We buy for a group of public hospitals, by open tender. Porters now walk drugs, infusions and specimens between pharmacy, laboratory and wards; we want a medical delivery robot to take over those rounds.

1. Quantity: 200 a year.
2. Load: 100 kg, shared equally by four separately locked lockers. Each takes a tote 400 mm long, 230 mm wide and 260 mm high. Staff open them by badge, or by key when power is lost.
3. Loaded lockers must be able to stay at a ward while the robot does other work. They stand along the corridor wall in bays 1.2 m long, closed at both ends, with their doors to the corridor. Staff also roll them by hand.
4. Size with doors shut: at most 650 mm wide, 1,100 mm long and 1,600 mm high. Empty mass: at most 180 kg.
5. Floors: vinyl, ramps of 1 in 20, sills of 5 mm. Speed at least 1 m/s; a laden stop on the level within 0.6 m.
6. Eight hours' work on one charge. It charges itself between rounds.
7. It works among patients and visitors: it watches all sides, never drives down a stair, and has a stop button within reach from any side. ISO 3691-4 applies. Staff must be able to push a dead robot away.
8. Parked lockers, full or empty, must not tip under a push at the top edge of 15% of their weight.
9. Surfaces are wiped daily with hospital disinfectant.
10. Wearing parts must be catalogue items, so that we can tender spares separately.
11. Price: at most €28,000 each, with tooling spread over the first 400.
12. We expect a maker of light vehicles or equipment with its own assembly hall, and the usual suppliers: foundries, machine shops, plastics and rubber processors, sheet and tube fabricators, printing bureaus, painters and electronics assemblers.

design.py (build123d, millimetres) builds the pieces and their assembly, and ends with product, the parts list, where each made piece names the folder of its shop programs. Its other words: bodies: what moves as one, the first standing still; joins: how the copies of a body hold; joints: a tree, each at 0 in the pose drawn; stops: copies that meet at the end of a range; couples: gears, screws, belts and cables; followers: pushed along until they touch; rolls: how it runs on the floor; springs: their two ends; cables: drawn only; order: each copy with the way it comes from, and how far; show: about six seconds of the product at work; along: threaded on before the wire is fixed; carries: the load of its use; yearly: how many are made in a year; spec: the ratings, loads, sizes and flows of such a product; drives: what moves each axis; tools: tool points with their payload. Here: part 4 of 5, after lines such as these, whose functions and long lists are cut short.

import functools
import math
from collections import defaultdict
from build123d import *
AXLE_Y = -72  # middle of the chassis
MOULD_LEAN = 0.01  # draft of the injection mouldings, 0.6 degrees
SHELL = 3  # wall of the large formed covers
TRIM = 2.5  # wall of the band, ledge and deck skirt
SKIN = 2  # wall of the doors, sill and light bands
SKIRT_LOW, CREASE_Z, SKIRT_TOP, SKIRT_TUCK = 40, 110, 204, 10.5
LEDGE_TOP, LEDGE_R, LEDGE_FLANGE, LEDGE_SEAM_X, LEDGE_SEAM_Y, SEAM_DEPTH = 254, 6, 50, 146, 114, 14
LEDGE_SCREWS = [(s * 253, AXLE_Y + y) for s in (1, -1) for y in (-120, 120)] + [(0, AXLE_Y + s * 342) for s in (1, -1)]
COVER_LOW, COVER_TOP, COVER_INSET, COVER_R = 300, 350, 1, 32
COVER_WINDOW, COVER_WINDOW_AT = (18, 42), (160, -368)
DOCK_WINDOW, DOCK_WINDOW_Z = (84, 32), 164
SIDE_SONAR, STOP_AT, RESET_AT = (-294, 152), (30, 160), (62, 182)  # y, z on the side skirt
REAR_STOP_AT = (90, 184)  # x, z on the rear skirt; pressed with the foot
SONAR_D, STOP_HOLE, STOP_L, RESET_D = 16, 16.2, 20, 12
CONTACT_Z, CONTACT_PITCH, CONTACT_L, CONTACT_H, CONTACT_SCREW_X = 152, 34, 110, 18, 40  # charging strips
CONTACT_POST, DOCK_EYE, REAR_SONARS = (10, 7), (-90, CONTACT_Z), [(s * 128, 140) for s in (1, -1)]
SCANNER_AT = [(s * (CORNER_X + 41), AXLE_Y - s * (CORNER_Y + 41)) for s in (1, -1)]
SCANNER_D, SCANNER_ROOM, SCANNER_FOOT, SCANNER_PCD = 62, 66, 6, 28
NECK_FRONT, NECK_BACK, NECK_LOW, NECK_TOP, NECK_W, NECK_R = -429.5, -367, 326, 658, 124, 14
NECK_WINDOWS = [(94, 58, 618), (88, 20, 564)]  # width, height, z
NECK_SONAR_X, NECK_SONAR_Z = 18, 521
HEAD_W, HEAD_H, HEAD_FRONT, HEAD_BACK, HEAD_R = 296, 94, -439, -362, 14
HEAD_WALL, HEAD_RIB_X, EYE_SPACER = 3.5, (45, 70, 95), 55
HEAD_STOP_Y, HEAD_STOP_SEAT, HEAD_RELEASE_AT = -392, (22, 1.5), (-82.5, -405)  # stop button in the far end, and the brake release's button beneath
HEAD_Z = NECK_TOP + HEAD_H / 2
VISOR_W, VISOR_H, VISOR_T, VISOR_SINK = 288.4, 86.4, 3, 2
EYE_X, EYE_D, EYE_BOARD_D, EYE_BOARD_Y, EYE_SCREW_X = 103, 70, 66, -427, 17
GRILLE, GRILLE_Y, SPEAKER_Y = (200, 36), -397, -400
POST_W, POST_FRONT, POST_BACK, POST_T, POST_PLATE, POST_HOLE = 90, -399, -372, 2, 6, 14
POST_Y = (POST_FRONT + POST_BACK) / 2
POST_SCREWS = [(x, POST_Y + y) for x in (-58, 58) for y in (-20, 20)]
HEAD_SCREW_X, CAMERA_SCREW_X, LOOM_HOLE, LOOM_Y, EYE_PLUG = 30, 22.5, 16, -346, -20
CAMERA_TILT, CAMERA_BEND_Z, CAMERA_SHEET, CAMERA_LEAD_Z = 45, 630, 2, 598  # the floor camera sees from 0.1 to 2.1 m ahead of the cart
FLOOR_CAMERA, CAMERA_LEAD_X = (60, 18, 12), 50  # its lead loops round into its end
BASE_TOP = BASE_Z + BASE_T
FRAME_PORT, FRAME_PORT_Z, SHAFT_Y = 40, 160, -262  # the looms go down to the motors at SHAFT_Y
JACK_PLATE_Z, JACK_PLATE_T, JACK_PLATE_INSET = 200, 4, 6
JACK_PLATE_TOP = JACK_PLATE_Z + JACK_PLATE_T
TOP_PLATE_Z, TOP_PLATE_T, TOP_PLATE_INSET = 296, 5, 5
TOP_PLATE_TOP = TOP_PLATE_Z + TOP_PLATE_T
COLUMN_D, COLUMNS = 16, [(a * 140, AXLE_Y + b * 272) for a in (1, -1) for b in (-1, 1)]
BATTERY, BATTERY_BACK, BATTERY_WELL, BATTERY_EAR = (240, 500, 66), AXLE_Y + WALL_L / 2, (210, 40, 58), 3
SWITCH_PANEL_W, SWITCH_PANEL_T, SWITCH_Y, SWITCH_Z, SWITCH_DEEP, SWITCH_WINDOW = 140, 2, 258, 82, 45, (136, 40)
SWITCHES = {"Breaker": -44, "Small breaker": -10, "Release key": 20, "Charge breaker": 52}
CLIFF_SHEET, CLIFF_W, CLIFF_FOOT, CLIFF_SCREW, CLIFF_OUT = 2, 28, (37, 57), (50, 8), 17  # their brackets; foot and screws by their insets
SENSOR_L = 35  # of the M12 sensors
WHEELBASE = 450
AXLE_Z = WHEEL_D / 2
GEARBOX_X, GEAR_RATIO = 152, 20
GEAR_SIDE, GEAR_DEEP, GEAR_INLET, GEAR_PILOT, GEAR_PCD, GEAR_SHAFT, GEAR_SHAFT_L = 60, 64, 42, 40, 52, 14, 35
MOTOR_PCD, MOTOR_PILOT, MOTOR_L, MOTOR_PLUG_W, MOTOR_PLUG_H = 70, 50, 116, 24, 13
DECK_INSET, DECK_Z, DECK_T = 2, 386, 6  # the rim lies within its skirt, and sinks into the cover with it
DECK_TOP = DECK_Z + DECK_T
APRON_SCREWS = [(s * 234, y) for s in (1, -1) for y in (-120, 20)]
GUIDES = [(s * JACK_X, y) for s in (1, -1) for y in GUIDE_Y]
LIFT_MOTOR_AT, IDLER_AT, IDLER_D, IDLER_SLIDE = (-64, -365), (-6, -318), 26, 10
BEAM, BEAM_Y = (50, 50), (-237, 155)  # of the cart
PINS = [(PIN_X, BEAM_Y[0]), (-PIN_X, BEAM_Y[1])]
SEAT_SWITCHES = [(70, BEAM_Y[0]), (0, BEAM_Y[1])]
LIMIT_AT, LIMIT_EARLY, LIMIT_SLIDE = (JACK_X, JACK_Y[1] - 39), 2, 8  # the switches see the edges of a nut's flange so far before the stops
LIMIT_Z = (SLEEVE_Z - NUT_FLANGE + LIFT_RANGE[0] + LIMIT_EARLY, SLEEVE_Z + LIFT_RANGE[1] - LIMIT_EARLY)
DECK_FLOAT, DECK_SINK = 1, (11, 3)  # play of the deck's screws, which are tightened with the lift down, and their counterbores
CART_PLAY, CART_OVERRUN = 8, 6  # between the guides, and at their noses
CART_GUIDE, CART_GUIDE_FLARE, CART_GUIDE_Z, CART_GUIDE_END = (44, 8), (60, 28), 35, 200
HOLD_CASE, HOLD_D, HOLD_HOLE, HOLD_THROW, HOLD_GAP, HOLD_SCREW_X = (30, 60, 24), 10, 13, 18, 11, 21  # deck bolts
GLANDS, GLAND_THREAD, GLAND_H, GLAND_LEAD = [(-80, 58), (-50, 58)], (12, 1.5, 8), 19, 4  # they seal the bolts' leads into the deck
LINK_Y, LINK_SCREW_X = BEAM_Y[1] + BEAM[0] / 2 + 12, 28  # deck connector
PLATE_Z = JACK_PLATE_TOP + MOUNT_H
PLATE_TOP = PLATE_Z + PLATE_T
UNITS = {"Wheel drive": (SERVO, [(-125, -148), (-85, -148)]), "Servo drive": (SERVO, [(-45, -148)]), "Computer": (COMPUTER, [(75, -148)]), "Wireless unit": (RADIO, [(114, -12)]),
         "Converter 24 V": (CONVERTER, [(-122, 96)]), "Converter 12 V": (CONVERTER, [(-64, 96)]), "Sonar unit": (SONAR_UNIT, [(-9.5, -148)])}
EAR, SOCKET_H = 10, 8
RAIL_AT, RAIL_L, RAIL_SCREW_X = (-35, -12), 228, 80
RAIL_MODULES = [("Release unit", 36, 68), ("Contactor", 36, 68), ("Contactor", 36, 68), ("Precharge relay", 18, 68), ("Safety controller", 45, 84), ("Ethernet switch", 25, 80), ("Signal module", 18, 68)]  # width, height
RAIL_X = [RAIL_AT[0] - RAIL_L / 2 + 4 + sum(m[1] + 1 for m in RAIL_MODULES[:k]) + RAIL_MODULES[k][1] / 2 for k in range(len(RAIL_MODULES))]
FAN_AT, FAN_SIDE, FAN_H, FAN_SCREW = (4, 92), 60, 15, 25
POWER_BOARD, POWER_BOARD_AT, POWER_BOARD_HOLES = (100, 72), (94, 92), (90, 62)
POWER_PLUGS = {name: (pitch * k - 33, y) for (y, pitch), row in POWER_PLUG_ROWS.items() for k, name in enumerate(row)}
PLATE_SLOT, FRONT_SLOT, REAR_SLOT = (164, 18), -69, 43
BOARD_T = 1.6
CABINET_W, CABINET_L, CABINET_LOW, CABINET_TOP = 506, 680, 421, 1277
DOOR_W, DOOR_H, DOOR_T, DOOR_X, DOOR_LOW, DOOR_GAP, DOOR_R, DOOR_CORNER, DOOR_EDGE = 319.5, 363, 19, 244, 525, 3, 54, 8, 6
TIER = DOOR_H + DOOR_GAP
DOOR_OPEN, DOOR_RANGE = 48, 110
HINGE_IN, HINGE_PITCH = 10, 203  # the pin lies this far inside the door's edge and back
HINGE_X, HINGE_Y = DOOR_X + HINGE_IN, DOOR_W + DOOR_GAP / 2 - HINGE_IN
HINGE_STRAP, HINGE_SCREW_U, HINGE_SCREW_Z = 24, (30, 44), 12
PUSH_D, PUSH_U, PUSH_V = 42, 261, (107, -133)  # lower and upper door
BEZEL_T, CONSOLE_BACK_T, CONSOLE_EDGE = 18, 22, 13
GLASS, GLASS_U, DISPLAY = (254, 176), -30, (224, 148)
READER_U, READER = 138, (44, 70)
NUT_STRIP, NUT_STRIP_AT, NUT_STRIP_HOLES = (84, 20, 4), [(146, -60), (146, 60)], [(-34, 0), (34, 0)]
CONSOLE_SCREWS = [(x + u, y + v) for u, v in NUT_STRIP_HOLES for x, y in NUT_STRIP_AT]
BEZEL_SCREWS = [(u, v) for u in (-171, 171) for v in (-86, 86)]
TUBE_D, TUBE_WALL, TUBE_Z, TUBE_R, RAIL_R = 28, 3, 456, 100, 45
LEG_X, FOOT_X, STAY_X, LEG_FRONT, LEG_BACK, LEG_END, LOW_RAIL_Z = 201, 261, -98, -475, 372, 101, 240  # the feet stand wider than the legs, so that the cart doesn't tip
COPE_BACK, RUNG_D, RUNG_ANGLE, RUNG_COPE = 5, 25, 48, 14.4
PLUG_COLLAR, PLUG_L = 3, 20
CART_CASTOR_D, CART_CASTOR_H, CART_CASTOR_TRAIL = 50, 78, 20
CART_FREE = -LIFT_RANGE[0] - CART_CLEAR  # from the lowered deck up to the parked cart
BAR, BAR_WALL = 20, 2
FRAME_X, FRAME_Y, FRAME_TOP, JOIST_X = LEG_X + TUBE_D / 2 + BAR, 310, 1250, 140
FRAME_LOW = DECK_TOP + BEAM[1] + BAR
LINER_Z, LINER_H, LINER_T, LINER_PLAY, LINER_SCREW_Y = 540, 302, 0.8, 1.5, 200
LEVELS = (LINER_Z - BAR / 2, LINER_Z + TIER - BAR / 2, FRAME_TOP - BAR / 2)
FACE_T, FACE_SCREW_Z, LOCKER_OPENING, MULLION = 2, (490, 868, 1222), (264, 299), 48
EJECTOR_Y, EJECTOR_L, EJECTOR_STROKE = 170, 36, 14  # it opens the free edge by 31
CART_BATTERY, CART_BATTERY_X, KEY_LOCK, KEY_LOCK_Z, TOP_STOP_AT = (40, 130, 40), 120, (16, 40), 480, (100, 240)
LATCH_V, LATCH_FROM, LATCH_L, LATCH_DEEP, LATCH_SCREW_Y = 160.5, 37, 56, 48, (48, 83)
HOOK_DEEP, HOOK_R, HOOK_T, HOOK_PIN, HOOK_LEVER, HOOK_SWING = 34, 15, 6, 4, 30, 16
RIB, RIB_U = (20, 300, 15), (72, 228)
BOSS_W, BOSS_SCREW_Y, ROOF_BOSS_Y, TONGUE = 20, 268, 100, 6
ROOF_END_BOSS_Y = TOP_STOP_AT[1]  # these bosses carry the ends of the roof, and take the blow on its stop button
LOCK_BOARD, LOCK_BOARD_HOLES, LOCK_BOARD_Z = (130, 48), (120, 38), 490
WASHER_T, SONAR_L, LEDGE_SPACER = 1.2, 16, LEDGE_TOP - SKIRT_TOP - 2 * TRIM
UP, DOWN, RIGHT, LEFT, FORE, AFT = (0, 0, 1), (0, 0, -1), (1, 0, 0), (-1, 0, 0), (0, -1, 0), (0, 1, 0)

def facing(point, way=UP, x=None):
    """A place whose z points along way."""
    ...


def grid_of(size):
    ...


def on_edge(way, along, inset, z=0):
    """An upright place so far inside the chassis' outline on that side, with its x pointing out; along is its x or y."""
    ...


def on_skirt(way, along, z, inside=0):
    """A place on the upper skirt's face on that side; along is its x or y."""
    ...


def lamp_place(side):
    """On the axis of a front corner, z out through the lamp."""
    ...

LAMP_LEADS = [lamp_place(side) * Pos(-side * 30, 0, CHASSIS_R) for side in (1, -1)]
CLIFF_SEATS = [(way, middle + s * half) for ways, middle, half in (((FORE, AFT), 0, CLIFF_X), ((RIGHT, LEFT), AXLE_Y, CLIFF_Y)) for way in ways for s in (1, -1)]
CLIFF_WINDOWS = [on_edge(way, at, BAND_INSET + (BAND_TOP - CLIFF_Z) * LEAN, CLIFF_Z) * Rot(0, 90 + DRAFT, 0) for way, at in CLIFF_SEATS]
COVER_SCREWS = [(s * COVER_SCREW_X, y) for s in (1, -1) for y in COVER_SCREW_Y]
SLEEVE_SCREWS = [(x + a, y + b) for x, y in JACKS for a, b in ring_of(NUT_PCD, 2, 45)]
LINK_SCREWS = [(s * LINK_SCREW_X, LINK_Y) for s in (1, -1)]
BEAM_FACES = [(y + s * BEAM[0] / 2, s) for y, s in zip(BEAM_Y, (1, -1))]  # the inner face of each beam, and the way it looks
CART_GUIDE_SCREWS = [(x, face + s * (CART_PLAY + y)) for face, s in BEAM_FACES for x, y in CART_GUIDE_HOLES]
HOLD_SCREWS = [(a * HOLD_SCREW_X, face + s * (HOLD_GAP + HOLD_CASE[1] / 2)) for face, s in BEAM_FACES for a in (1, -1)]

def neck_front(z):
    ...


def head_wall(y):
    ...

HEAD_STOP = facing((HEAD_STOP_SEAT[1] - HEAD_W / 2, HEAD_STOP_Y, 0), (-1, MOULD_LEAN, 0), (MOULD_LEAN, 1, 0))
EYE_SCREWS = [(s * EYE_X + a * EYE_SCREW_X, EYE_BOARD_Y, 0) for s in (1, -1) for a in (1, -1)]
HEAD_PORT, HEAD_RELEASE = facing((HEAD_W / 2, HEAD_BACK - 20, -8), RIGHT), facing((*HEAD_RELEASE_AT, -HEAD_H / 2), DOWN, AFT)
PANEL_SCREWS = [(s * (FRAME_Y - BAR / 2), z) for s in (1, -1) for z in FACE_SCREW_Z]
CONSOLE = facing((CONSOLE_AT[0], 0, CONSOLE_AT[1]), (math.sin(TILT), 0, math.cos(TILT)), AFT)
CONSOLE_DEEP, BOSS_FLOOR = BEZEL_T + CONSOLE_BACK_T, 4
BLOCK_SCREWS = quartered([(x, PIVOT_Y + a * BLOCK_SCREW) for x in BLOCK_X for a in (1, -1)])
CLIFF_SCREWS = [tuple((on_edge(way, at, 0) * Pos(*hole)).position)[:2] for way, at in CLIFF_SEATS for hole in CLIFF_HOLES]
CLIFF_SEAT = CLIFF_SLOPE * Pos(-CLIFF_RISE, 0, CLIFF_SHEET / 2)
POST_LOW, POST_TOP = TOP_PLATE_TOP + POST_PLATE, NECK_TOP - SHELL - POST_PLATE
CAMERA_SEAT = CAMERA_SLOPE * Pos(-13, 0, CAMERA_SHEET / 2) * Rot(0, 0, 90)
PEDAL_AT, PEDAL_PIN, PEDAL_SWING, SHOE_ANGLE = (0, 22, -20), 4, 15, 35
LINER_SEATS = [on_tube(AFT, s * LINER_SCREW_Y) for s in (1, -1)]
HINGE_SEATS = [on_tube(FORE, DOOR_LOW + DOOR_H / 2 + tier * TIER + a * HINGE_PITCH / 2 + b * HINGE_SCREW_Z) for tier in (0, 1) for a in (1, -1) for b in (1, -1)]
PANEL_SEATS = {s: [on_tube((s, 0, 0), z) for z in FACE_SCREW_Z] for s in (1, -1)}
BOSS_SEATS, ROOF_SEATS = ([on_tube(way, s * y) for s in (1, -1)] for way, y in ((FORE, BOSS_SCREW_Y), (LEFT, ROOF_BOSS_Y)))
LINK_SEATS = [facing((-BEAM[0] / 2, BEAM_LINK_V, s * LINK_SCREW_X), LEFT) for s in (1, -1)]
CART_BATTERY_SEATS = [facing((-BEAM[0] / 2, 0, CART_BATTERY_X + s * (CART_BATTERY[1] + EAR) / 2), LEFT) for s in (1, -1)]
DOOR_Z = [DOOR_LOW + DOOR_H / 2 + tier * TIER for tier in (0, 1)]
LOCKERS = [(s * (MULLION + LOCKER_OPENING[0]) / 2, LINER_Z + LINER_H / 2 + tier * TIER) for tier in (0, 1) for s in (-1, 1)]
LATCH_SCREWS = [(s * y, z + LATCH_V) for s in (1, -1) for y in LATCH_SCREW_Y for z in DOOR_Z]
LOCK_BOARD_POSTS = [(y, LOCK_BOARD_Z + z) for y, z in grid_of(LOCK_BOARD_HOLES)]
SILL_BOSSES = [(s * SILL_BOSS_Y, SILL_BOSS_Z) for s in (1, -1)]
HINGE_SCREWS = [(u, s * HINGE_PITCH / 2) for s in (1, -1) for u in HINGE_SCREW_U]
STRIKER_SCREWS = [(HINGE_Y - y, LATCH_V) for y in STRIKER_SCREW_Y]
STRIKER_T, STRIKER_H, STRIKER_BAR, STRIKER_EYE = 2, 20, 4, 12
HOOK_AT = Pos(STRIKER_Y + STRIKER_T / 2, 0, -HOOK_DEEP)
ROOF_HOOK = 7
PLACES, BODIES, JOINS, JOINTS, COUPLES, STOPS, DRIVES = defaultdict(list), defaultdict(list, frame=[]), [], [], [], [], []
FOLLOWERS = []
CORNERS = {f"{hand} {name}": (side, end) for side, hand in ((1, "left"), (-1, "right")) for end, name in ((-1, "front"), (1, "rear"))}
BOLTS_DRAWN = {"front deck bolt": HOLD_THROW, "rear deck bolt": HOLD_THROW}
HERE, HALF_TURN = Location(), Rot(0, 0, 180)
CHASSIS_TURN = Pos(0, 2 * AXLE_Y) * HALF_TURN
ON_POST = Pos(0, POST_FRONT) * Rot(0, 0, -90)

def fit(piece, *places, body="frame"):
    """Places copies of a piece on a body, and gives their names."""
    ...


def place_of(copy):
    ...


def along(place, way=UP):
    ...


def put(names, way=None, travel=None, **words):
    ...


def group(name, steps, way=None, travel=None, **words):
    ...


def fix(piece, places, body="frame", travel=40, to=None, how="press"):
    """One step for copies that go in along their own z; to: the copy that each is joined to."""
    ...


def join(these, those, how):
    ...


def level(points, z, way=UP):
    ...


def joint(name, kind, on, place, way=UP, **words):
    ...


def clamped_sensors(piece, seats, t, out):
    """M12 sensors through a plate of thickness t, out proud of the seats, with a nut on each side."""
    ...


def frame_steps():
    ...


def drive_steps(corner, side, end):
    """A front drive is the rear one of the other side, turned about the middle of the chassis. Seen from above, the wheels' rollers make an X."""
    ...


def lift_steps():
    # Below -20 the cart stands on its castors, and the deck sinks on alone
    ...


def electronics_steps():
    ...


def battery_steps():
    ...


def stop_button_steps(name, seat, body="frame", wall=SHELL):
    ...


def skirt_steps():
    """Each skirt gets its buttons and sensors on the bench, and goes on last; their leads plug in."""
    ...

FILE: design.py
def cliff_steps():
    steps = []
    for k, (way, at) in enumerate(CLIFF_SEATS, 1):
        foot = on_edge(way, at, 0, JACK_PLATE_TOP)
        steps += group(f"cliff sensor {k}", [put(fit("Cliff bracket", foot)), *clamped_sensors("Cliff sensor", [foot * CLIFF_SEAT], CLIFF_SHEET, CLIFF_OUT)], UP, 190)
    return steps + [fix("Button screw M4x6", level(CLIFF_SCREWS, JACK_PLATE_TOP + CLIFF_SHEET))]


def light_steps():
    """Ledge, strips and light bands are one sealed lamp, which is screwed on from below."""
    band, ledge = fit("Band", HERE), fit("Ledge", HERE)
    lamp = [put(ledge), put(fit("Ledge spacer", *level(LEDGE_SCREWS, SKIRT_TOP + TRIM)), DOWN, 30), fix("Button screw M4x8", level(LEDGE_SCREWS, LEDGE_TOP)),
            fix("Band strip", [HERE, CHASSIS_TURN], to=ledge, how="glue"), fix("Light band", [HERE, CHASSIS_TURN], to=ledge, how="glue")]
    windows = [fix("Cliff window", [place], travel=10, to=band, how="glue") for place in CLIFF_WINDOWS]
    steps = [*group("band", [put(band), *windows], UP, 200), *cliff_steps(), *group("ledge", lamp, UP, 200), fix("Screw M4x12", level(LEDGE_SCREWS, JACK_PLATE_Z, DOWN), travel=110)]
    for side in (1, -1):
        steps.append(fix("Lamp bezel", [lamp_place(side)], to=band, how="glue"))
        steps += [fix(name, [lamp_place(side)], to=steps[-1]["put"], how="glue") for name in ("Lamp strip", "Lamp lens")]
    return steps


def neck_steps():
    foot, post, cap = fit("Post foot", Pos(0, POST_Y, TOP_PLATE_TOP)), fit("Neck post", facing((0, POST_FRONT, 0), AFT, LEFT)), fit("Post cap", Pos(0, POST_Y, POST_TOP))
    join(foot + cap, post, "weld")
    cover, neck, head = fit("Cover", HERE), fit("Neck", HERE), fit("Head", Pos(0, 0, HEAD_Z))
    bosses = fit("Cover boss", *[Pos(x, y) * (HERE if x > 0 else HALF_TURN) for x, y in COVER_SCREWS])
    speaker = fit("Speaker", facing((0, SPEAKER_Y, NECK_TOP + HEAD_H - head_wall(SPEAKER_Y)), (0, MOULD_LEAN, 1)))
    visor_seat = facing((0, HEAD_FRONT + VISOR_SINK, HEAD_Z), FORE, RIGHT)
    visor, eyes = fit("Visor", visor_seat), fit("Eye lens", *[visor_seat * Pos(s * EYE_X, 0) for s in (1, -1)])
    join(bosses, cover, "glue")
    join(speaker + visor, head, "glue")  # visor and grille lie on foam tape, and peel off for service
    join(eyes, visor, "glue")
    front = lambda x, y, z, way=FORE: facing((x, y, z), way, RIGHT)
    eye_seats = [front(x, y + EYE_SPACER, HEAD_Z) for x, y, z in EYE_SCREWS]
    plate = fit("Top plate", Pos(0, 0, TOP_PLATE_Z))
    ceiling = [put(plate), fix("Drip strip", [Pos(0, 0, TOP_PLATE_TOP)], to=plate, how="glue"), fix("Loom trim", [Pos(0, LOOM_Y, TOP_PLATE_Z)], to=plate)]
    tilted = [put(fit("Camera bracket", ON_POST)), fix("Floor camera", [ON_POST * CAMERA_SEAT]),
              fix("Screw M3x6", [ON_POST * CAMERA_SEAT * p for p in level([(s * CAMERA_SCREW_X, 0) for s in (1, -1)], -CAMERA_SHEET, DOWN)])]
    release = Pos(0, 0, HEAD_Z) * HEAD_RELEASE
    buttons = [fix("Release button", [release]), fix("Lock nut M12", [release * Pos(0, 0, -head_wall(HEAD_RELEASE_AT[1] + 8)) * Rot(180, 0, 0)], travel=25),
               *stop_button_steps("head stop", Pos(0, 0, HEAD_Z) * HEAD_STOP, wall=head_wall(HEAD_STOP_Y))]
    return [*group("top plate", ceiling, UP, 130), fix("Screw M6x16", level(COLUMNS, TOP_PLATE_TOP)),
            *group("neck post", [put(foot), put(post, UP, 20), put(cap, UP, 20), fix("Cable bush", level([(0, POST_Y)], POST_TOP, DOWN), travel=15, to=cap),
                                 fix("Grommet", [front(s * NECK_SONAR_X, POST_FRONT, NECK_SONAR_Z) for s in (1, -1)] + [front(0, POST_FRONT, CAMERA_LEAD_Z)], to=post)], UP, 100),
            fix("Screw M5x12", level(POST_SCREWS, POST_LOW), travel=100),
            *group("cover", [put(cover), put(bosses, DOWN, 60), fix("Cover window", level([(s * COVER_WINDOW_AT[0], COVER_WINDOW_AT[1]) for s in (1, -1)], COVER_TOP), to=cover, how="glue")], UP, 370),
            fix("Screw M4x10", level(COVER_SCREWS, TOP_PLATE_TOP + 6), travel=70),
            *group("floor camera", tilted, FORE, 40), fix("Depth camera", [front(0, POST_FRONT, NECK_WINDOWS[1][2])]),
            fix("Screw M3x6", [front(s * CAMERA_SCREW_X, POST_FRONT + POST_T, z, AFT) for s in (1, -1) for w, h, z in NECK_WINDOWS]), put(neck, UP, 340),
            *[fix(name, [front(0, neck_front(z) + 1.5, z)], to=neck, how="glue") for name, (w, h, z) in zip(("Camera window", "Slim window"), NECK_WINDOWS)],
            fix("Sonar", [front(s * NECK_SONAR_X, neck_front(NECK_SONAR_Z - SONAR_D / 2), NECK_SONAR_Z) for s in (1, -1)], to=neck),
            *group("head", [put(head), *buttons, fix("Insert M3x4", eye_seats, travel=80, to=head), fix("Eye spacer", eye_seats, travel=80), put(speaker, path=[[0, 0, -14], [0, -70, 0]])], UP, 20), fix("Screw M5x12", level([(s * HEAD_SCREW_X, POST_Y) for s in (1, -1)], NECK_TOP + head_wall(POST_Y + 2)), travel=120),
            fix("Grille", [Pos(0, GRILLE_Y, NECK_TOP + HEAD_H - 1)], to=head, how="glue"), fix("Eye board", [front(s * EYE_X, EYE_BOARD_Y, HEAD_Z) for s in (1, -1)]),
            fix("Screw M3x6", [front(x, y - BOARD_T, HEAD_Z) for x, y, z in EYE_SCREWS]), *group("visor", [put(visor), put(eyes, AFT, 15)], FORE, 20)]

def deck_steps():
    on = "lift"
    deck = fit("Deck", Pos(0, 0, DECK_Z), body=on)
    steps = [put(deck), fix("Cable bush", level([(0, LINK_Y)], DECK_Z, DOWN), on, to=deck), fix("Cable gland", level(GLANDS, DECK_TOP), on),
             put(fit("Deck skirt", Pos(0, 0, DECK_Z), body=on), DOWN, 20), fix("Button screw M4x8", level(APRON_SCREWS, DECK_Z - TRIM, DOWN), on, 70),
             fix("Locating pin", level(PINS, DECK_TOP), on), fix("Screw M6x12", level(PINS, DECK_Z, DOWN), on, 70), put(fit("Proximity switch", *level(SEAT_SWITCHES, DECK_TOP - 1), body=on), DOWN, 60),
             fix("Lock nut M12", level(SEAT_SWITCHES, DECK_Z, DOWN), on), fix("Deck plug", [Pos(0, LINK_Y, DECK_TOP)], on)]
    for name, (face, s) in zip(BOLTS_DRAWN, BEAM_FACES):
        seat = facing((0, face + s * HOLD_GAP, DECK_TOP), UP, (s, 0, 0))
        bolt = fit("Deck bolt case", seat, body=on) + fit("Deck bolt", seat, body=name)
        steps.append(put(bolt, UP, 30))
        joint(name, "slide", on, seat * Pos(0, 0, HOLD_CASE[2] / 2), AFT, range=[0, HOLD_THROW])
        DRIVES.append({"joint": name, "by": bolt, "rated": 10, "peak": 15, "speed": 100})
    middle = DECK_TOP + CART_GUIDE_Z + CART_GUIDE[1] / 2
    top = middle + CART_GUIDE[1] / 2
    steps += [fix("Screw M4x8", level(LINK_SCREWS + HOLD_SCREWS, DECK_TOP + 3), on), fix("Guide spacer", level(CART_GUIDE_SCREWS, DECK_TOP), on),
              put(fit("Cart guide", *[facing((0, face + s * CART_PLAY, middle), (0, 0, s), RIGHT) for face, s in BEAM_FACES], body=on), UP, 20),
              fix("Wide washer M5", level(CART_GUIDE_SCREWS, top), on), fix("Screw M5x50", level(CART_GUIDE_SCREWS, top + WASHER_T), on, 55)]
    return [*group("deck", steps, UP, 430), fix("Button screw M5x12", level(SLEEVE_SCREWS, DECK_TOP - DECK_SINK[1]), on), fix("Screw M6x16", level(GUIDES, DECK_TOP), on)]


def cart_steps():
    on = "cabinet"
    new = functools.partial(fit, body=on)
    beams = new("Beam", *[facing((0, y, DECK_TOP + BEAM[1] / 2), (s, 0, 0), (0, s, 0)) for y, s in zip(BEAM_Y, (1, -1))])
    long_leg, rear_leg, stay = new("Long leg", Pos(-LEG_X, 0)), new("Rear leg", Pos(LEG_X, 0)), new("Stay", Pos(STAY_X, 0))
    front_rail, rear_rail = ([rail] for rail in new("Foot rail", Pos(0, LEG_FRONT), Pos(0, LEG_BACK)))
    a = math.radians(RUNG_ANGLE)
    rung = new("Rung", Pos((STAY_X - LEG_X) / 2, LEG_FRONT + TUBE_R * (1 - math.sin(a)), TUBE_Z - TUBE_R * (1 - math.cos(a))) * Rot(RUNG_ANGLE - 90, 0, 0) * Pos(0, 0.3))
    feet = [(-FOOT_X, LEG_FRONT), (-FOOT_X, LEG_BACK), (FOOT_X, LEG_FRONT), (FOOT_X, LEG_BACK)]
    plugs = new("Castor plug", *level(feet, LEG_END))
    x, y = FRAME_X - BAR / 2, FRAME_Y - BAR / 2
    stop_bar = new("Stop bar", facing((-x, 0, DECK_TOP + CART_GUIDE_Z + CART_GUIDE[1] / 2 - CART_FREE), AFT, RIGHT))
    side_rails = new("Side rail", *[facing((s * x, 0, FRAME_LOW - BAR / 2), AFT, RIGHT) for s in (1, -1)])
    posts = new("Frame post", *[Pos(a * x, b * y) * (HALF_TURN if b > 0 else HERE) for a in (1, -1) for b in (1, -1)])
    for these, those in ((long_leg + rear_leg + stay + side_rails + stop_bar, beams), (rear_leg, side_rails[:1]), (long_leg, side_rails[1:]),
                         (front_rail + rung, long_leg + stay), (rear_rail, long_leg + rear_leg), (plugs[::2], front_rail),
                         (plugs[1::2], rear_rail), (posts[:2], side_rails[:1]), (posts[2:], side_rails[1:])):
        join(these, those, "weld")  # MIG; each leg is stitched to its side rail from end to end
    steps = [put(long_leg), put(beams, DOWN, 40), put(stop_bar, LEFT, 30), put(front_rail, DOWN, 30), put(rung, RIGHT, 30), put(stay, path=[[30, 0, 0], [0, 0, 60]]), put(rear_rail, DOWN, 30), put(rear_leg, path=[[30, 0, 0], [0, 0, 60]]),
             put(plugs, DOWN, 30), put(side_rails, UP, 40), put(posts, UP, 40)]
    levels = []
    for z in LEVELS:
        ends = new("End rail", *[facing((0, s * y, z), RIGHT, AFT) for s in (1, -1)])
        joists = new("Joist", *[facing((s * JOIST_X, 0, z), AFT, RIGHT if z == LEVELS[2] else LEFT) for s in (1, -1)])
        levels.append(joists)
        join(ends[:1], posts[::2], "weld")
        join(ends[1:], posts[1::2], "weld")
        join(joists, ends, "weld")
        steps += [put(ends, UP, FRAME_TOP + BAR - z), put(joists, UP, FRAME_TOP + BAR - z)]
        if z != LEVELS[2]:
            middle, edge = new("Shelf rail", *[facing((at, 0, z), AFT, RIGHT) for at in (0, x)])
            join([middle], ends, "weld")
            join([edge], posts[:2], "weld")
            steps.append(put([middle, edge], UP, FRAME_TOP + BAR - z))
    seats = [(beams[1], LINK_SEATS + CART_BATTERY_SEATS), (levels[2][1], ROOF_SEATS), *[(joist, BOSS_SEATS) for joist in levels[0] + levels[2]], *[(post, HINGE_SEATS) for post in posts[:2]],
             *[(joist, LINER_SEATS) for joist in levels[0] + levels[1]], *[(post, PANEL_SEATS[side]) for post, side in zip(posts, (-1, 1, 1, -1))]]
    steps += [fix("Rivet nut", [place_of(tube) * seat for seat in places], on, 12, [tube], "stake") for tube, places in seats]
    for k, at in enumerate(feet, 1):
        seat = Pos(*at, LEG_END - PLUG_COLLAR) * HALF_TURN
        axle = seat * facing((0, CART_CASTOR_TRAIL, CART_CASTOR_D / 2 - CART_CASTOR_H), RIGHT)
        kind = "Braked castor" if at[1] == LEG_BACK else "Cart castor"
        castor = new(f"{kind} head", seat) + fit(f"{kind} fork", seat, body=f"cart castor {k}") + fit(f"{kind} wheel", axle, body=f"cart wheel {k}")
        joint(f"cart castor {k}", "hinge", on, seat)
        joint(f"cart wheel {k}", "hinge", f"cart castor {k}", axle)
        if kind == "Braked castor":  # the brakes stay off while the robot carries the cart, and are pressed on to park it
            castor += fit("Brake pedal", seat * Pos(*PEDAL_AT), body=f"cart brake {k}")
            joint(f"cart brake {k}", "hinge", f"cart castor {k}", seat * Pos(*PEDAL_AT), LEFT, range=[0, PEDAL_SWING], holds_by=[castor[3], castor[1]])
            STOPS.append({"joint": f"cart brake {k}", "at": PEDAL_SWING, "between": [castor[3], castor[2]]})
        steps.append(put(castor, DOWN, 30))
    rear = place_of(beams[1])
    return steps + [put(new("Cabinet socket", Pos(0, LINK_Y, DECK_TOP)), AFT, 30), fix("Screw M4x12", [rear * seat * Pos(0, 0, 4) for seat in LINK_SEATS], on),
                    fix("Cart battery", [rear * facing((-BEAM[0] / 2, 0, CART_BATTERY_X), LEFT, AFT)], on), fix("Screw M4x10", [rear * seat * Pos(0, 0, 2) for seat in CART_BATTERY_SEATS], on)]


DOORS = {f"{tier_name} {end_name}": (end, tier) for tier, tier_name in enumerate(("lower", "upper")) for end, end_name in ((-1, "front"), (1, "rear"))}


def outward(x, y=0, z=0):
    return facing((x, y, z), RIGHT, AFT)


def locker_steps():
    on, steps = "cabinet", []
    new = functools.partial(fit, body=on)
    for tier in (0, 1):
        floor = Pos(0, 0, LINER_Z + tier * TIER)
        liner, lid, partition = new("Liner", floor * Rot(0, 0, 90)), new("Liner lid", floor), new("Partition", floor * Rot(90, 0, 0))
        join(lid + partition, liner, "weld")  # TIG
        join(partition, lid, "weld")
        steps += group(f"locker {tier + 1}", [put(liner), put(partition, UP, 310), put(lid, UP, 310)], RIGHT, 490)
        steps.append(fix("Button screw M4x12", [floor * p for p in level(grid_of((2 * JOIST_X, 2 * LINER_SCREW_Y)), LINER_T)], on, 20))
    plate = new("Face plate", outward(FRAME_X))  # a bead of silicone, left out here, seals the liners' rims to it
    front, board_x = FRAME_X + FACE_T, FRAME_X + FACE_T - 8
    inward = lambda x, y, z: facing((x, y, z), LEFT, FORE)
    standoffs = new("Standoff M3x8", *[inward(front, *p) for p in LOCK_BOARD_POSTS])
    join(standoffs, plate, "press")
    face = [put(plate), put(standoffs, RIGHT, 20), fix("Lock board", [inward(board_x, 0, LOCK_BOARD_Z)], on), fix("Screw M3x6", [inward(board_x - BOARD_T, *p) for p in LOCK_BOARD_POSTS], on)]
    for name, (end, tier) in DOORS.items():
        seat = facing((FRAME_X, 0, DOOR_Z[tier] + LATCH_V), RIGHT, (0, end, 0))
        latch = new("Latch case", seat) + fit("Latch bolt", seat * HOOK_AT, body=f"{name} latch")
        face.append(put(latch, LEFT, 20))
        joint(f"{name} latch", "hinge", on, seat * HOOK_AT, AFT, range=[0, HOOK_SWING])
        DRIVES.append({"joint": f"{name} latch", "by": latch, "rated": 0.3, "peak": 0.45, "speed": 190})
        seat, out = outward(front, end * EJECTOR_Y, DOOR_Z[tier] + LATCH_V), EJECTOR_STROKE * (name == "upper front")
        ejector = new("Ejector body", seat) + fit("Ejector pin", seat * Pos(0, 0, out), body=f"{name} ejector")
        face += [put(ejector, RIGHT, 50), fix("Lock nut M12", [seat * Pos(0, 0, -FACE_T) * Rot(180, 0, 0)], on)]
        joint(f"{name} ejector", "slide", on, seat, range=[-out - 2, EJECTOR_STROKE - out])
        STOPS.append({"joint": f"{name} ejector", "at": EJECTOR_STROKE - out, "between": ejector[::-1]})
    face += [fix("Button screw M3x8", [outward(front, *p) for p in LATCH_SCREWS], on), fix("Gasket", [outward(front, *p) for p in LOCKERS], on, to=plate, how="glue")]
    sill, bosses = new("Sill", outward(DOOR_X)), new("Sill boss", *[outward(front, *p) for p in SILL_BOSSES])
    join(bosses, sill, "glue")
    return steps + [*group("face plate", face, RIGHT, 50), fix("Button screw M4x12", [outward(front, *p) for p in PANEL_SCREWS], on),
                    *group("sill", [put(sill), put(bosses, LEFT, 30)], RIGHT, 30), fix("Tapping screw 3.5x13", [inward(FRAME_X, *p) for p in SILL_BOSSES], on)]


def door_steps(name, end, tier):
    on, angle = f"{name} door", DOOR_OPEN * (name == "upper front")
    new = functools.partial(fit, body=on)
    shut = facing((HINGE_X, end * HINGE_Y, DOOR_Z[tier]), RIGHT, (0, -end, 0))
    door = shut * Rot(0, -angle, 0)
    back, out, inside = along(door, DOWN), along(door), SKIN - HINGE_IN
    skin = new("Lower door skin" if not tier else "Front door skin" if end < 0 else "Rear door skin", door)
    plate = new(("Lower door plate", "Upper door plate")[tier], door * Pos(0, 0, inside - SKIN / 2) * Rot(180 * (end > 0), 0, 0))
    ribs = new("Door rib", *[door * Pos(u, 0, inside) for u in RIB_U])
    join(ribs, skin + plate, "glue")
    steps = [put(plate), fix("Clinch nut M4", [door * Pos(u, -end * v, inside) for u, v in STRIKER_SCREWS], on, to=plate)]
    for s in (1, -1):
        hinge = fit("Hinge strap", shut * Pos(0, s * HINGE_PITCH / 2), body="cabinet") + new("Hinge leaf", door * Pos(0, s * HINGE_PITCH / 2))
        steps.append(put(hinge, along(door, (-1, 0, 0.2)), 60))
    steps += [fix("Button screw M4x6", [door * p for p in level(HINGE_SCREWS, -HINGE_IN, DOWN)], on), put(new("Striker", door * Pos(HINGE_Y, -end * LATCH_V, -HINGE_IN) * HALF_TURN), back, 20),
              fix("Button screw M4x8", [door * facing((u, -end * v, -HINGE_IN - STRIKER_T), DOWN) for u, v in STRIKER_SCREWS], on), put(ribs, out, 20), put(skin, out, 40),
              fix("Push plate", [door * Pos(PUSH_U, -end * PUSH_V[tier], DOOR_T - HINGE_IN)], on, to=skin, how="glue")]
    joint(on, "hinge", "cabinet", shut, (0, -1, 0), range=[-angle, DOOR_RANGE - angle], after={f"{name} latch": HOOK_SWING}, holds_by="hand")
    STOPS.append({"joint": on, "at": DOOR_RANGE - angle, "between": hinge[::-1]})
    bolt, ejector = (f"{piece}-{list(DOORS).index(name) + 1}" for piece in ("Latch bolt", "Ejector pin"))
    FOLLOWERS.append({"joint": f"{name} ejector", "between": [ejector, *plate], "toward": 1})
    seats = [shut * facing((-2, a * HINGE_PITCH / 2 + b * HINGE_SCREW_Z, FRAME_X - BAR / 2 - HINGE_X), LEFT) for a in (1, -1) for b in (1, -1)]
    return [*group(on, steps, RIGHT, 70, aside={bolt: [0, end * 4, 0]}), fix("Button screw M4x12", seats, "cabinet")]


def shell_steps():
    on, steps = "cabinet", []
    new = functools.partial(fit, body=on)
    for end, turn, name in ((-1, HERE, "Front cap"), (1, HALF_TURN, "Rear cap")):
        shell, cap = new("End shell", turn), new(name, turn)
        top, foot = (new(boss, *[turn * Pos(s * JOIST_X, 0) for s in (1, -1)]) for boss in ("Top boss", "Foot boss"))
        join(top + foot, shell, "glue")
        join(foot, cap, "glue")
        seats = [(s * JOIST_X, end * BOSS_SCREW_Y) for s in (1, -1)]
        lock = [fix("Key lock", [facing((0, CABINET_L / 2, KEY_LOCK_Z), AFT, RIGHT)], on), fix("Key lock nut", [facing((0, CABINET_L / 2 - SHELL, KEY_LOCK_Z), FORE)], on, 70)] if end > 0 else []
        steps += [*group(name.lower(), [put(shell), put(top + foot, (0, -end, 0), 80), put(cap, (0, end, 0), 80), *lock], path=[[0, end * 66, 0], [0, 0, 880]]),
                  fix("Screw M4x16", level(seats, FRAME_TOP + TONGUE), on), fix("Screw M4x16", level(seats, LINER_Z - BAR - TONGUE, DOWN), on, 130)]
    bezel, back, roof = new("Console bezel", CONSOLE), new("Console back", CONSOLE), new("Roof", HERE)
    screen, reader = new("Touch panel", CONSOLE * Pos(GLASS_U, 0)) + new("Display", CONSOLE * Pos(GLASS_U, 0)), new("Card reader", CONSOLE * Pos(READER_U, 0, -SHELL))
    bosses = new("Roof boss", *[Pos(a * JOIST_X, b * y, LEVELS[2]) for y in (ROOF_BOSS_Y, ROOF_END_BOSS_Y) for a in (1, -1) for b in (1, -1)])
    join(screen[:1] + reader, bezel, "glue")
    join(screen[1:], screen[:1], "glue")  # bonded as sold
    join(bosses, roof, "glue")
    nuts = new("Nut strip", *level(NUT_STRIP_AT, CABINET_TOP + SHELL))
    join(nuts, back, "glue")
    housing = [put(back), put(nuts, path=[[0, 0, 8], [110, 0, 110]]),
               *group("bezel", [put(bezel), put(screen, along(CONSOLE), 40), put(reader, along(CONSOLE, DOWN), 30)], along(CONSOLE), 30),
               fix("Tapping screw 3.5x13", [CONSOLE * p for p in level(BEZEL_SCREWS, -BEZEL_T - BOSS_FLOOR, DOWN)], on)]
    console = [*group("console", housing, UP, 30), fix("Screw M5x12", level(CONSOLE_SCREWS, CABINET_TOP - SHELL, DOWN), on, 70)]
    far = SHELL - CABINET_W / 2
    return steps + [*group("roof", [put(roof), put(bosses, DOWN, 40), *console, *stop_button_steps("top stop", Pos(*TOP_STOP_AT, CABINET_TOP), on)], path=[[-ROOF_HOOK - 1, 0, 0], [0, 0, 80]]),
                    fix("Screw M4x16", [facing((-JOIST_X - BAR / 2 - TONGUE, s * ROOF_BOSS_Y, LEVELS[2]), LEFT) for s in (1, -1)], on, 130),
                    fix("Panel spacer", [facing((-FRAME_X, *p), LEFT) for p in PANEL_SCREWS], on), put(new("Far panel", outward(far - SHELL)), LEFT, 30),
                    fix("Button screw M4x30", [facing((far - SHELL, *p), LEFT) for p in PANEL_SCREWS], on)]


# Screws, studs and plain nuts of the drives, the suspension and the lift, and the cart castors' stems, go in with threadlocker; all that passes the deck, with thread sealant.
ORDER = [*frame_steps(), *[step for corner, at in CORNERS.items() for step in drive_steps(corner, *at)], fix("Screw M8x20", level(BLOCK_SCREWS, BASE_TOP), travel=120),
         *lift_steps(), *electronics_steps(), *light_steps(), *neck_steps(), *deck_steps(), *battery_steps(), *skirt_steps()]
joint("cabinet", "slide", "lift", Pos(0, 0, DECK_TOP), range=[0, NECK_TOP - TUBE_Z - TUBE_D / 2], after=BOLTS_DRAWN, lifts_off=True, comes_out=True)  # at CART_FREE it is off its pins, and the chassis drives out sideways; the head ends its rise
ORDER += group("cabinet", [*cart_steps(), *locker_steps(), *[step for name, door in DOORS.items() for step in door_steps(name, *door)], *shell_steps()], path=[[0, 0, CART_FREE], [-620, 0, 0]],
               aside={f"Deck bolt-{k}": [0, s * HOLD_THROW, 0] for k, (face, s) in enumerate(BEAM_FACES, 1)})


def copies(piece, shape):
    return [place * shape for place in PLACES[piece]]


# ======== Wiring

# Each loom is tied to the frame beside its plugs and at both ends of a free loop; ties and plug shells are left out
CABLES, BEND = [], 3.3  # bend radius, in diameters
FLOOR_Z, WELL_Y, WELL_Z, LOOM_Z = JACK_PLATE_TOP + 8.5, BATTERY_BACK - BATTERY_WELL[1], BASE_TOP + 42, 327


def cable(d, colour, corners=(), **legs):
    """A cable through its corners. Where it passes from body to body, it hangs free between the legs."""
    through = []
    for body, points in (legs or {"frame": corners}).items():
        points = [Vector(*p) for p in points]
        ways = [(b - a).normalized() for a, b in zip(points, points[1:])]
        stations = [(points[0], ways[0])]
        for corner, a, b in zip(points[1:], ways, ways[1:]):
            half = math.radians(a.get_angle(b)) / 2
            if half < 0.001:
                continue
            reach = BEND * d * math.tan(half)
            stations += [(corner - a * reach, a), (corner + (b - a).normalized() * reach * math.tan(half / 2), (a + b).normalized()), (corner + b * reach, b)]
        through += [[body.replace("_", " "), [round(v, 2) for v in p], [round(v, 4) for v in way]] for p, way in stations + [(points[-1], ways[-1])]]
    CABLES.append({"d": d, "finish": f"{colour} plastic", "through": through})


def hop(a, b, z):
    """Up from one terminal, across at height z, and down."""
    (x, y, low), (u, v, down) = a, b
    return [(x, y, low), (x, y, z), (u, v, z), (u, v, down)]


def floor(*points):
    """Corners on the jack plate, under the belt and the electronics."""
    return [(*p, FLOOR_Z) for p in points]


def terminal(module, across, end):
    name, width, height = RAIL_MODULES[module]
    return RAIL_X[module] + across * width / 4, RAIL_AT[1] + end * 33, PLATE_TOP + height - 18


def socket(unit, across, end, copy=0):
    (w, length, h), places = UNITS[unit]
    return places[copy][0] + across, places[copy][1] + end * (length / 2 - 8), PLATE_TOP + h + SOCKET_H


def plug(name):
    x, y = POWER_PLUGS[name]
    return POWER_BOARD_AT[0] + x, POWER_BOARD_AT[1] + y, PLATE_Z + 12 + BOARD_T


def from_board(name, x, z=256):
    return hop(plug(name), (x, REAR_SLOT, FLOOR_Z), z)


def back_of(place, length):
    """The last stretch into the back of a round sensor or button."""
    return [tuple((place * Pos(0, 0, -length - run)).position) for run in (18, 0)]


def from_shaft(x, z, end):
    """From under the base plate, up through both plates, and over to a terminal."""
    return hop((x, SHAFT_Y, z), end, LOOM_Z)


def to_rear(x, z):
    """From under the electronics, down into the battery's well."""
    return [*floor((x, 170), (x, 238)), (x, 238, z)]


def side_of(place):
    """Where the lead leaves a sonar, upward."""
    return tuple((place * Pos(0, SONAR_D / 2, 4 - SONAR_L)).position)


def switch_back(name, across=0, up=0):
    return SWITCHES[name] + across, SWITCH_Y - SWITCH_PANEL_T - SWITCH_DEEP, SWITCH_Z + up


def drive(across, end, k):
    """Sockets of the front and the rear wheels' drive, and of the lift's."""
    return socket("Wheel drive", across, end, k) if k < 2 else socket("Servo drive", across, end)


RELEASE, CONTACTOR_A, CONTACTOR_B, PRECHARGE, SAFETY, SWITCH, SIGNALS = range(7)


def wire_supply():
    def under_floor(start, x, end):
        return [start, (start[0], 170, start[2]), (x, 100, start[2]), *from_shaft(x, start[2], end)]

    def round_the_panel(x, z, name, width):
        return [(x, BATTERY_BACK + 10, WELL_Z), (x, BATTERY_BACK + 10, z), (x, SWITCH_Y - 30, z), (SWITCHES[name] + math.copysign(width / 2, x), SWITCH_Y - 30, z)]

    for x, up, colour in ((-80, 10, "red"), (-98, -8, "black")):
        cable(5, colour, [(x, WELL_Y, WELL_Z), *round_the_panel(x, SWITCH_Z + up, "Breaker", 36)])
    cable(5, "red", under_floor(switch_back("Breaker", 9, 12), -15, terminal(CONTACTOR_A, -1, -1)))
    cable(5, "black", under_floor(switch_back("Breaker", -3, 12), -21, drive(-7, 1, 0)))
    cable(5, "red", hop(terminal(CONTACTOR_A, -1, 1), terminal(CONTACTOR_B, -1, 1), 291))
    cable(5, "red", hop(terminal(CONTACTOR_B, -1, -1), drive(7, 1, 2), 321))
    for end in (1, -1):
        cable(3, "red", hop(terminal(CONTACTOR_B, 0, end), terminal(PRECHARGE, -1, end), 284))
    for k in (0, 1):
        cable(5, "red", hop(drive(7, 1, k), drive(2, 1, k + 1), 321))
        cable(5, "black", hop(drive(-2, 1, k), drive(-7, 1, k + 1), 331))
    a, b = switch_back("Breaker", 0, -12), switch_back("Small breaker", 0, -12)
    cable(4, "grey", [a, (a[0], a[1] - 16, a[2]), (b[0], b[1] - 16, b[2]), b])
    cable(4, "grey", under_floor(switch_back("Small breaker", 0, 12), -9, socket("Converter 24 V", -10, -1)))
    cable(4, "grey", hop(socket("Converter 24 V", 10, -1), socket("Converter 12 V", -10, -1), 278))
    for across, end, z in ((0, terminal(SAFETY, -1.6, 1), 304), (-8, terminal(RELEASE, -1, 1), 290), (8, drive(-11, 1, 0), 318)):
        cable(4, "grey", hop(socket("Converter 24 V", across, 1), end, z))
    cable(5, "grey", hop(socket("Converter 12 V", 0, 1), plug("supply"), 281))
    plus, minus = (tuple((place * Pos(20, 0, 3)).position) for place in PLACES["Ring lug"])
    cable(4, "red", [plus, (-34, plus[1] - 8, plus[2]), (-34, WELL_Y + 24, WELL_Z), (80, WELL_Y + 24, WELL_Z), *round_the_panel(80, SWITCH_Z + 10, "Charge breaker", 18)])
    cable(4, "red", [(98, WELL_Y, WELL_Z), *round_the_panel(98, SWITCH_Z - 8, "Charge breaker", 18)])
    cable(4, "black", [minus, (-34, minus[1] - 8, minus[2]), (-34, WELL_Y, minus[2] + 8)])
    for d, colour, start, x, z in ((3, "grey", terminal(SAFETY, 0, 1), -20, 309), (4, "violet", socket("Computer", -50, 1), -14, 324)):  # the battery's wake line and bus
        cable(d, colour, [*hop(start, (x, REAR_SLOT, FLOOR_Z), z), *to_rear(x, 180), (x, WELL_Y, 180)])
    for s, colour, end in ((-1, "blue", terminal(RELEASE, 1, -1)), (1, "yellow", terminal(SAFETY, -0.2, -1))):  # the release key's NO contact, and its two NC
        cable(4, colour, under_floor((SWITCHES["Release key"] + 3 * s, SWITCH_Y - KEY_LOCK[1], SWITCH_Z), 8 + 3 * s, end))
    cable(4, "blue", hop(terminal(RELEASE, 1, 1), terminal(SAFETY, -1.4, 1), 321))
    for k in (0, 1):  # the brake release's current passes the safety controller's outputs
        cable(3, "blue", hop(terminal(SAFETY, -1.3 + 0.5 * k, -1), drive(11, 1, k), 314))


def wire_drives():
    plug_x, plug_y = GEARBOX_X - GEAR_DEEP - GEAR_SIDE / 2 - 7, WHEELBASE / 2 - GEAR_INLET - MOTOR_L + 26
    for d, colour, port, lane, z in ((6, "orange", -1, 0, AXLE_Z + 6), (5, "green", 0, 7, AXLE_Z - 6)):
        for corner, (side, end) in CORNERS.items():
            x, y = side * (plug_x - lane - 15 * (end > 0)), AXLE_Y + end * plug_y - 14
            down = from_shaft(x, z, drive(4 * side, port, end > 0))[::-1]
            cable(d, colour, **{"frame": [*down, (x, y - 55, z)], f"{corner} arm": [(side * plug_x, y - 4, z), (side * plug_x, y, z)]})
        x, low = LIFT_MOTOR_AT[0] + GEAR_INLET + MOTOR_L - 22 - lane, JACK_PLATE_Z - GEAR_DEEP + (GEAR_SIDE + MOTOR_PLUG_H) / 2
        cable(d, colour, [(x, LIFT_MOTOR_AT[1] + MOTOR_PLUG_W / 2, low), *from_shaft(x, low, drive(0, port, 2))])
    cable(4, "violet", hop(socket("Computer", -55, -1), drive(8, 0, 2), 318))
    cable(3, "yellow", hop(terminal(SAFETY, -1.6, -1), drive(-8, 0, 2), 314))
    for k in (0, 1):
        cable(4, "violet", hop(drive(10, 0, k), drive(-4, 0, k + 1), 317))  # bus, logic supply and torque-off, from drive to drive
        cable(4, "green", hop(drive(-10, 0, k), terminal(SAFETY, -1 + 0.5 * k, -1), 322))  # both wheels' speeds
    for k, z in enumerate(LIMIT_Z):
        y = LIMIT_AT[1] - 22
        lead = [(LIMIT_AT[0], y, z), (LIMIT_AT[0], y - 14, z), (156, y - 14, z), (156, 50, z), (156, 26, 316 + 4 * k)]
        cable(3, "yellow", [*lead, *hop((120, -60, 0), terminal(SAFETY, 1.2 + 0.3 * k, -1), 316 + 4 * k)[1:]])

def wire_safety():
    for k, module in enumerate((CONTACTOR_A, CONTACTOR_B)):
        cable(3, "yellow", hop(terminal(SAFETY, -1.2 + 0.4 * k, 1), terminal(module, 1, 1), 312 + 4 * k))
    cable(3, "yellow", hop(terminal(SAFETY, -0.4, 1), terminal(PRECHARGE, 1, 1), 300))
    cable(3, "grey", hop(terminal(SAFETY, 0.6, 1), terminal(SWITCH, -1, 1), 301))
    cable(3, "grey", hop(terminal(SWITCH, -1, 1), terminal(SIGNALS, -1, 1), 296))
    cable(4, "blue", hop(terminal(SAFETY, 1, -1), terminal(SWITCH, 1, -1), 303))
    cable(3, "violet", hop(terminal(SIGNALS, 0, -1), socket("Computer", -10, 1), 298))
    for k, ((way, at), sensor) in enumerate(zip(CLIFF_SEATS, PLACES["Cliff sensor"])):
        (x, y, z), lead = back_of(sensor, SENSOR_L)
        side, end = math.copysign(1, x), math.copysign(1, y)
        if way[0]:
            run = [*floor((side * 140, AXLE_Y + end * 8), (x, AXLE_Y + end * 8)), (x, AXLE_Y + end * 60, z)]
        else:
            run = floor((side * 120, AXLE_Y + end * 150), (side * 120, y - end * 15))
        slot = (side * (12 + k), REAR_SLOT if way == AFT else FRONT_SLOT, FLOOR_Z)
        cable(3, "yellow", [*hop(terminal(SAFETY, 0.2 * k, 1 if way == AFT else -1), slot, 300), *run, (x, y, z), lead])
    cable(4, "yellow", hop(socket("Sonar unit", 0, 1), terminal(SAFETY, 1.6, -1), 306))
    for at in REAR_SONARS:
        side, sonar = math.copysign(1, at[0]), side_of(on_skirt(AFT, *at))
        z = sonar[2] + 12
        cable(3, "yellow", [*hop(socket("Sonar unit", 6 * side, 1), (side * 40, FRONT_SLOT, FLOOR_Z), 298), *to_rear(side * 52, z), (side * 70, sonar[1], z), (*sonar[:2], z), sonar])
    for side, way, x in ((1, RIGHT, 30), (-1, LEFT, -8)):
        cable(4, "yellow", [*hop(terminal(SAFETY, 1.2 * side - 0.4, 1), (x, REAR_SLOT, FLOOR_Z), 304), *floor((side * 140, -22), (side * 228, -22)), (side * 228, -22, 185), *back_of(on_skirt(way, *STOP_AT), STOP_L)])
    cable(4, "yellow", [*hop(terminal(SAFETY, 1.6, 1), (35, REAR_SLOT, FLOOR_Z), 308), *floor((140, -17)), (236, -17, FLOOR_Z + 2), (236, -17, 188), *back_of(on_skirt(RIGHT, *RESET_AT), 18)])
    cable(4, "yellow", [*hop(terminal(SAFETY, 1.4, 1), (78, REAR_SLOT, FLOOR_Z), 312), *to_rear(57, REAR_STOP_AT[1]), *back_of(on_skirt(AFT, *REAR_STOP_AT), STOP_L)])
    for side, (x, y) in zip((1, -1), SCANNER_AT):
        for k, (module, colour) in enumerate(((SAFETY, "yellow"), (SWITCH, "blue"))):
            a, b, low = side * (220 + 5 * k), AXLE_Y - side * (20 + 6 * k), 179
            slot = (24 + 7 * side + 30 * k, FRONT_SLOT, FLOOR_Z)
            cable(5, colour, [*hop(terminal(module, side - 0.5, -1), slot, 307), *floor((side * 150, b), (a, b)), (a, b, low), (a, y + side * 50, low), (x + side * (5.4 * k - 2.7), y, low), (x + side * (5.4 * k - 2.7), y, JACK_PLATE_TOP + SCANNER_FOOT)])


def wire_chassis():
    cable(5, "blue", hop(terminal(SWITCH, 1, -1), socket("Computer", 10, 1), 304))
    cable(5, "blue", hop(terminal(SWITCH, 1, 1), socket("Wireless unit", -15, 1), 303))
    cable(4, "grey", hop(plug("computer"), socket("Computer", 35, 1), 301))
    cable(3, "grey", hop(plug("wireless"), socket("Wireless unit", 0, 1), 268))
    for pole, colour in ((-1, "red"), (1, "black")):
        cable(1.5, colour, hop(Vector(plug("fan")) + Vector(1.25 * pole, 0, 0), (FAN_AT[0] + 28, FAN_AT[1] - 20 + 1.25 * pole, PLATE_TOP + FAN_H), 250 + pole))
    for side, hand, way, lead in zip((1, -1), ("left", "right"), (RIGHT, LEFT), LAMP_LEADS):
        sonar = side_of(on_skirt(way, *SIDE_SONAR))
        cable(3, "black", [*from_board(f"{hand} sonar", 42 + 2 * side), *floor((side * 150, -105), (side * 234, -105)), (side * 234, -105, 188), (*sonar[:2], 188), sonar])
        cable(4, "white", [*from_board(f"{hand} lamp", 50 + 2 * side), *floor((side * 76, -236), (side * 96, -250), (side * 96, -400), (side * 112, -414)), *back_of(lead, 3.4)])
        cable(4, "white", [*from_board(f"{hand} band", 58 + 2 * side), *floor((side * 160, 30)), (side * 160, 30, LEDGE_TOP + 2.1), (side * 235, 30, LEDGE_TOP + 2.1)])
    cable(3, "black", [*from_board("dock", 74), *to_rear(-45, CONTACT_Z), (DOCK_EYE[0], 238, CONTACT_Z), back_of(on_skirt(AFT, *DOCK_EYE), 16)[1]])
    cable(3, "black", [*hop(socket("Computer", 40, -1), (115, -245, FLOOR_Z), 300), *floor((96, -275), (70, -384)), (70, -384, 173), (0, -384, 173), (0, -402, 171), back_of(on_skirt(FORE, 0, DOCK_WINDOW_Z), 16)[1]])
    # Hanging loops follow the deck.
    under = DECK_Z - 12
    for d, colour, x, start, z in ((4, "black", 3, plug("deck"), 256), (3, "yellow", -3, terminal(SAFETY, 0.3, 1), 300)):
        loop = [start, (*start[:2], z), (start[0], 140, z), (start[0], 170 + x, 256), (-60, 170 + x, 256)]
        cable(d, colour, frame=loop, lift=[(-60, 170 + x, under), (x, 170 + x, under), (x, LINK_Y, under), (x, LINK_Y, DECK_TOP)])
    (x, y), (u, v), rear = *SEAT_SWITCHES, terminal(SAFETY, 1, 1)
    cable(3, "yellow", frame=[*hop(terminal(SAFETY, 0.7, -1), (37, FRONT_SLOT, FLOOR_Z), 300), *floor((x - 20, y)), (x - 20, y, 246), (x + 20, y, 246)], lift=[(x + 20, y, DECK_TOP - 56), (x, y, DECK_TOP - 56), (x, y, DECK_TOP - 36)])
    cable(3, "yellow", frame=[rear, (*rear[:2], 304), (rear[0], 80, 304), (rear[0], v, 246), (-60, v, 246)], lift=[(-60, v, DECK_TOP - 56), (u, v, DECK_TOP - 56), (u, v, DECK_TOP - 36)])
    for (x, y), (face, s) in zip(GLANDS, BEAM_FACES):
        back, z, over, start = face + s * (HOLD_GAP + HOLD_CASE[1]), DECK_TOP + 10, DECK_TOP + GLAND_H + 15, terminal(SIGNALS, s / 2, 1)
        cable(GLAND_LEAD, "black", frame=[start, (*start[:2], 288), (start[0], y + 3 * s, 288), (30, y + 3 * s, 280)],
              lift=[(30, y + 3 * s, under - 6), (x, y, under - 6), (x, y, over), (x, y - 45, over), (0, back + s * 40, z), (0, back, z)])


def wire_head():
    def up_the_post(x, z, start):
        return [(x, LOOM_Y, start), (x, LOOM_Y, 322), (x, POST_Y + 2, 322), (x, POST_Y + 2, z)]

    def from_computer(across):
        a = socket("Computer", across, -1)
        return [*hop(a, (a[0], a[1] - 30, 258), 301), (a[0] - 22, -250, 258), (a[0] - 22, -300, 258)]

    port = tuple((ON_POST * CAMERA_SEAT * Pos(FLOOR_CAMERA[0] / 2, 0, FLOOR_CAMERA[2] / 2)).position)
    loop = [(0, port[1], CAMERA_LEAD_Z), (CAMERA_LEAD_X, port[1], CAMERA_LEAD_Z), (CAMERA_LEAD_X, *port[1:]), port]
    for x, across, z, last in ((1.5, -35, CAMERA_LEAD_Z, loop), (-3, -41, NECK_WINDOWS[1][2], [(-3, POST_FRONT, NECK_WINDOWS[1][2])])):
        cable(4, "black", [*from_computer(across), *up_the_post(x, z, 258), *last])
    cable(4, "white", [*from_computer(-29), *up_the_post(13, 630, 258), (0, POST_Y - 4, 646), (0, POST_Y - 4, 690), (0, SPEAKER_Y, 720), (0, SPEAKER_Y, NECK_TOP + HEAD_H - head_wall(SPEAKER_Y) - 8)])
    for side, hand in ((1, "left"), (-1, "right")):
        x, z = side * NECK_SONAR_X, HEAD_Z + EYE_PLUG
        cable(3, "black", [*from_board(f"{hand} neck", 67 + 2 * side), *floor((70 + 2 * side, -236), (90 + 2 * side, -250), (90 + 2 * side, -285)), *up_the_post(x, NECK_SONAR_Z, FLOOR_Z), (x, neck_front(NECK_SONAR_Z) + SONAR_L, NECK_SONAR_Z)])
        cable(4, "white", [*from_board(f"{hand} eye", 25 + 2 * side), *floor((-70 + 2 * side, -236), (-90 + 2 * side, -250), (-90 + 2 * side, -282), (30, -282), (30, LOOM_Y + 16)), *up_the_post(side * 8, 630, FLOOR_Z), (side * 2.4, POST_Y + 3.3, 642), (side * 2.4, POST_Y + 3.3, z),
                           (side * EYE_X, POST_Y + 2, z), (side * EYE_X, EYE_BOARD_Y, z)])
    stop, release = Pos(0, 0, HEAD_Z) * HEAD_STOP * Pos(0, 0, 3 - STOP_L), back_of(PLACES["Release button"][0], 18)
    (u, v, w), high = stop.position, HEAD_Z + 24
    for side, x, z, last in ((1, -13, high, [(u, v, high), (u, v, w + 7.5)]), (-1, -23, release[0][2], release)):
        cable(4, "yellow", [*hop(terminal(SAFETY, side - 0.7, -1), (3 * side - 50, FRONT_SLOT, FLOOR_Z), 304), *floor((2 * side - 78, -240), (2 * side - 98, -250), (2 * side - 98, -290), (x - 20, -300)),
                            *up_the_post(x, 610, FLOOR_Z), (side * 3.9, POST_Y - 1.3, 640), (side * 3.9, POST_Y - 1.3, z), *last])
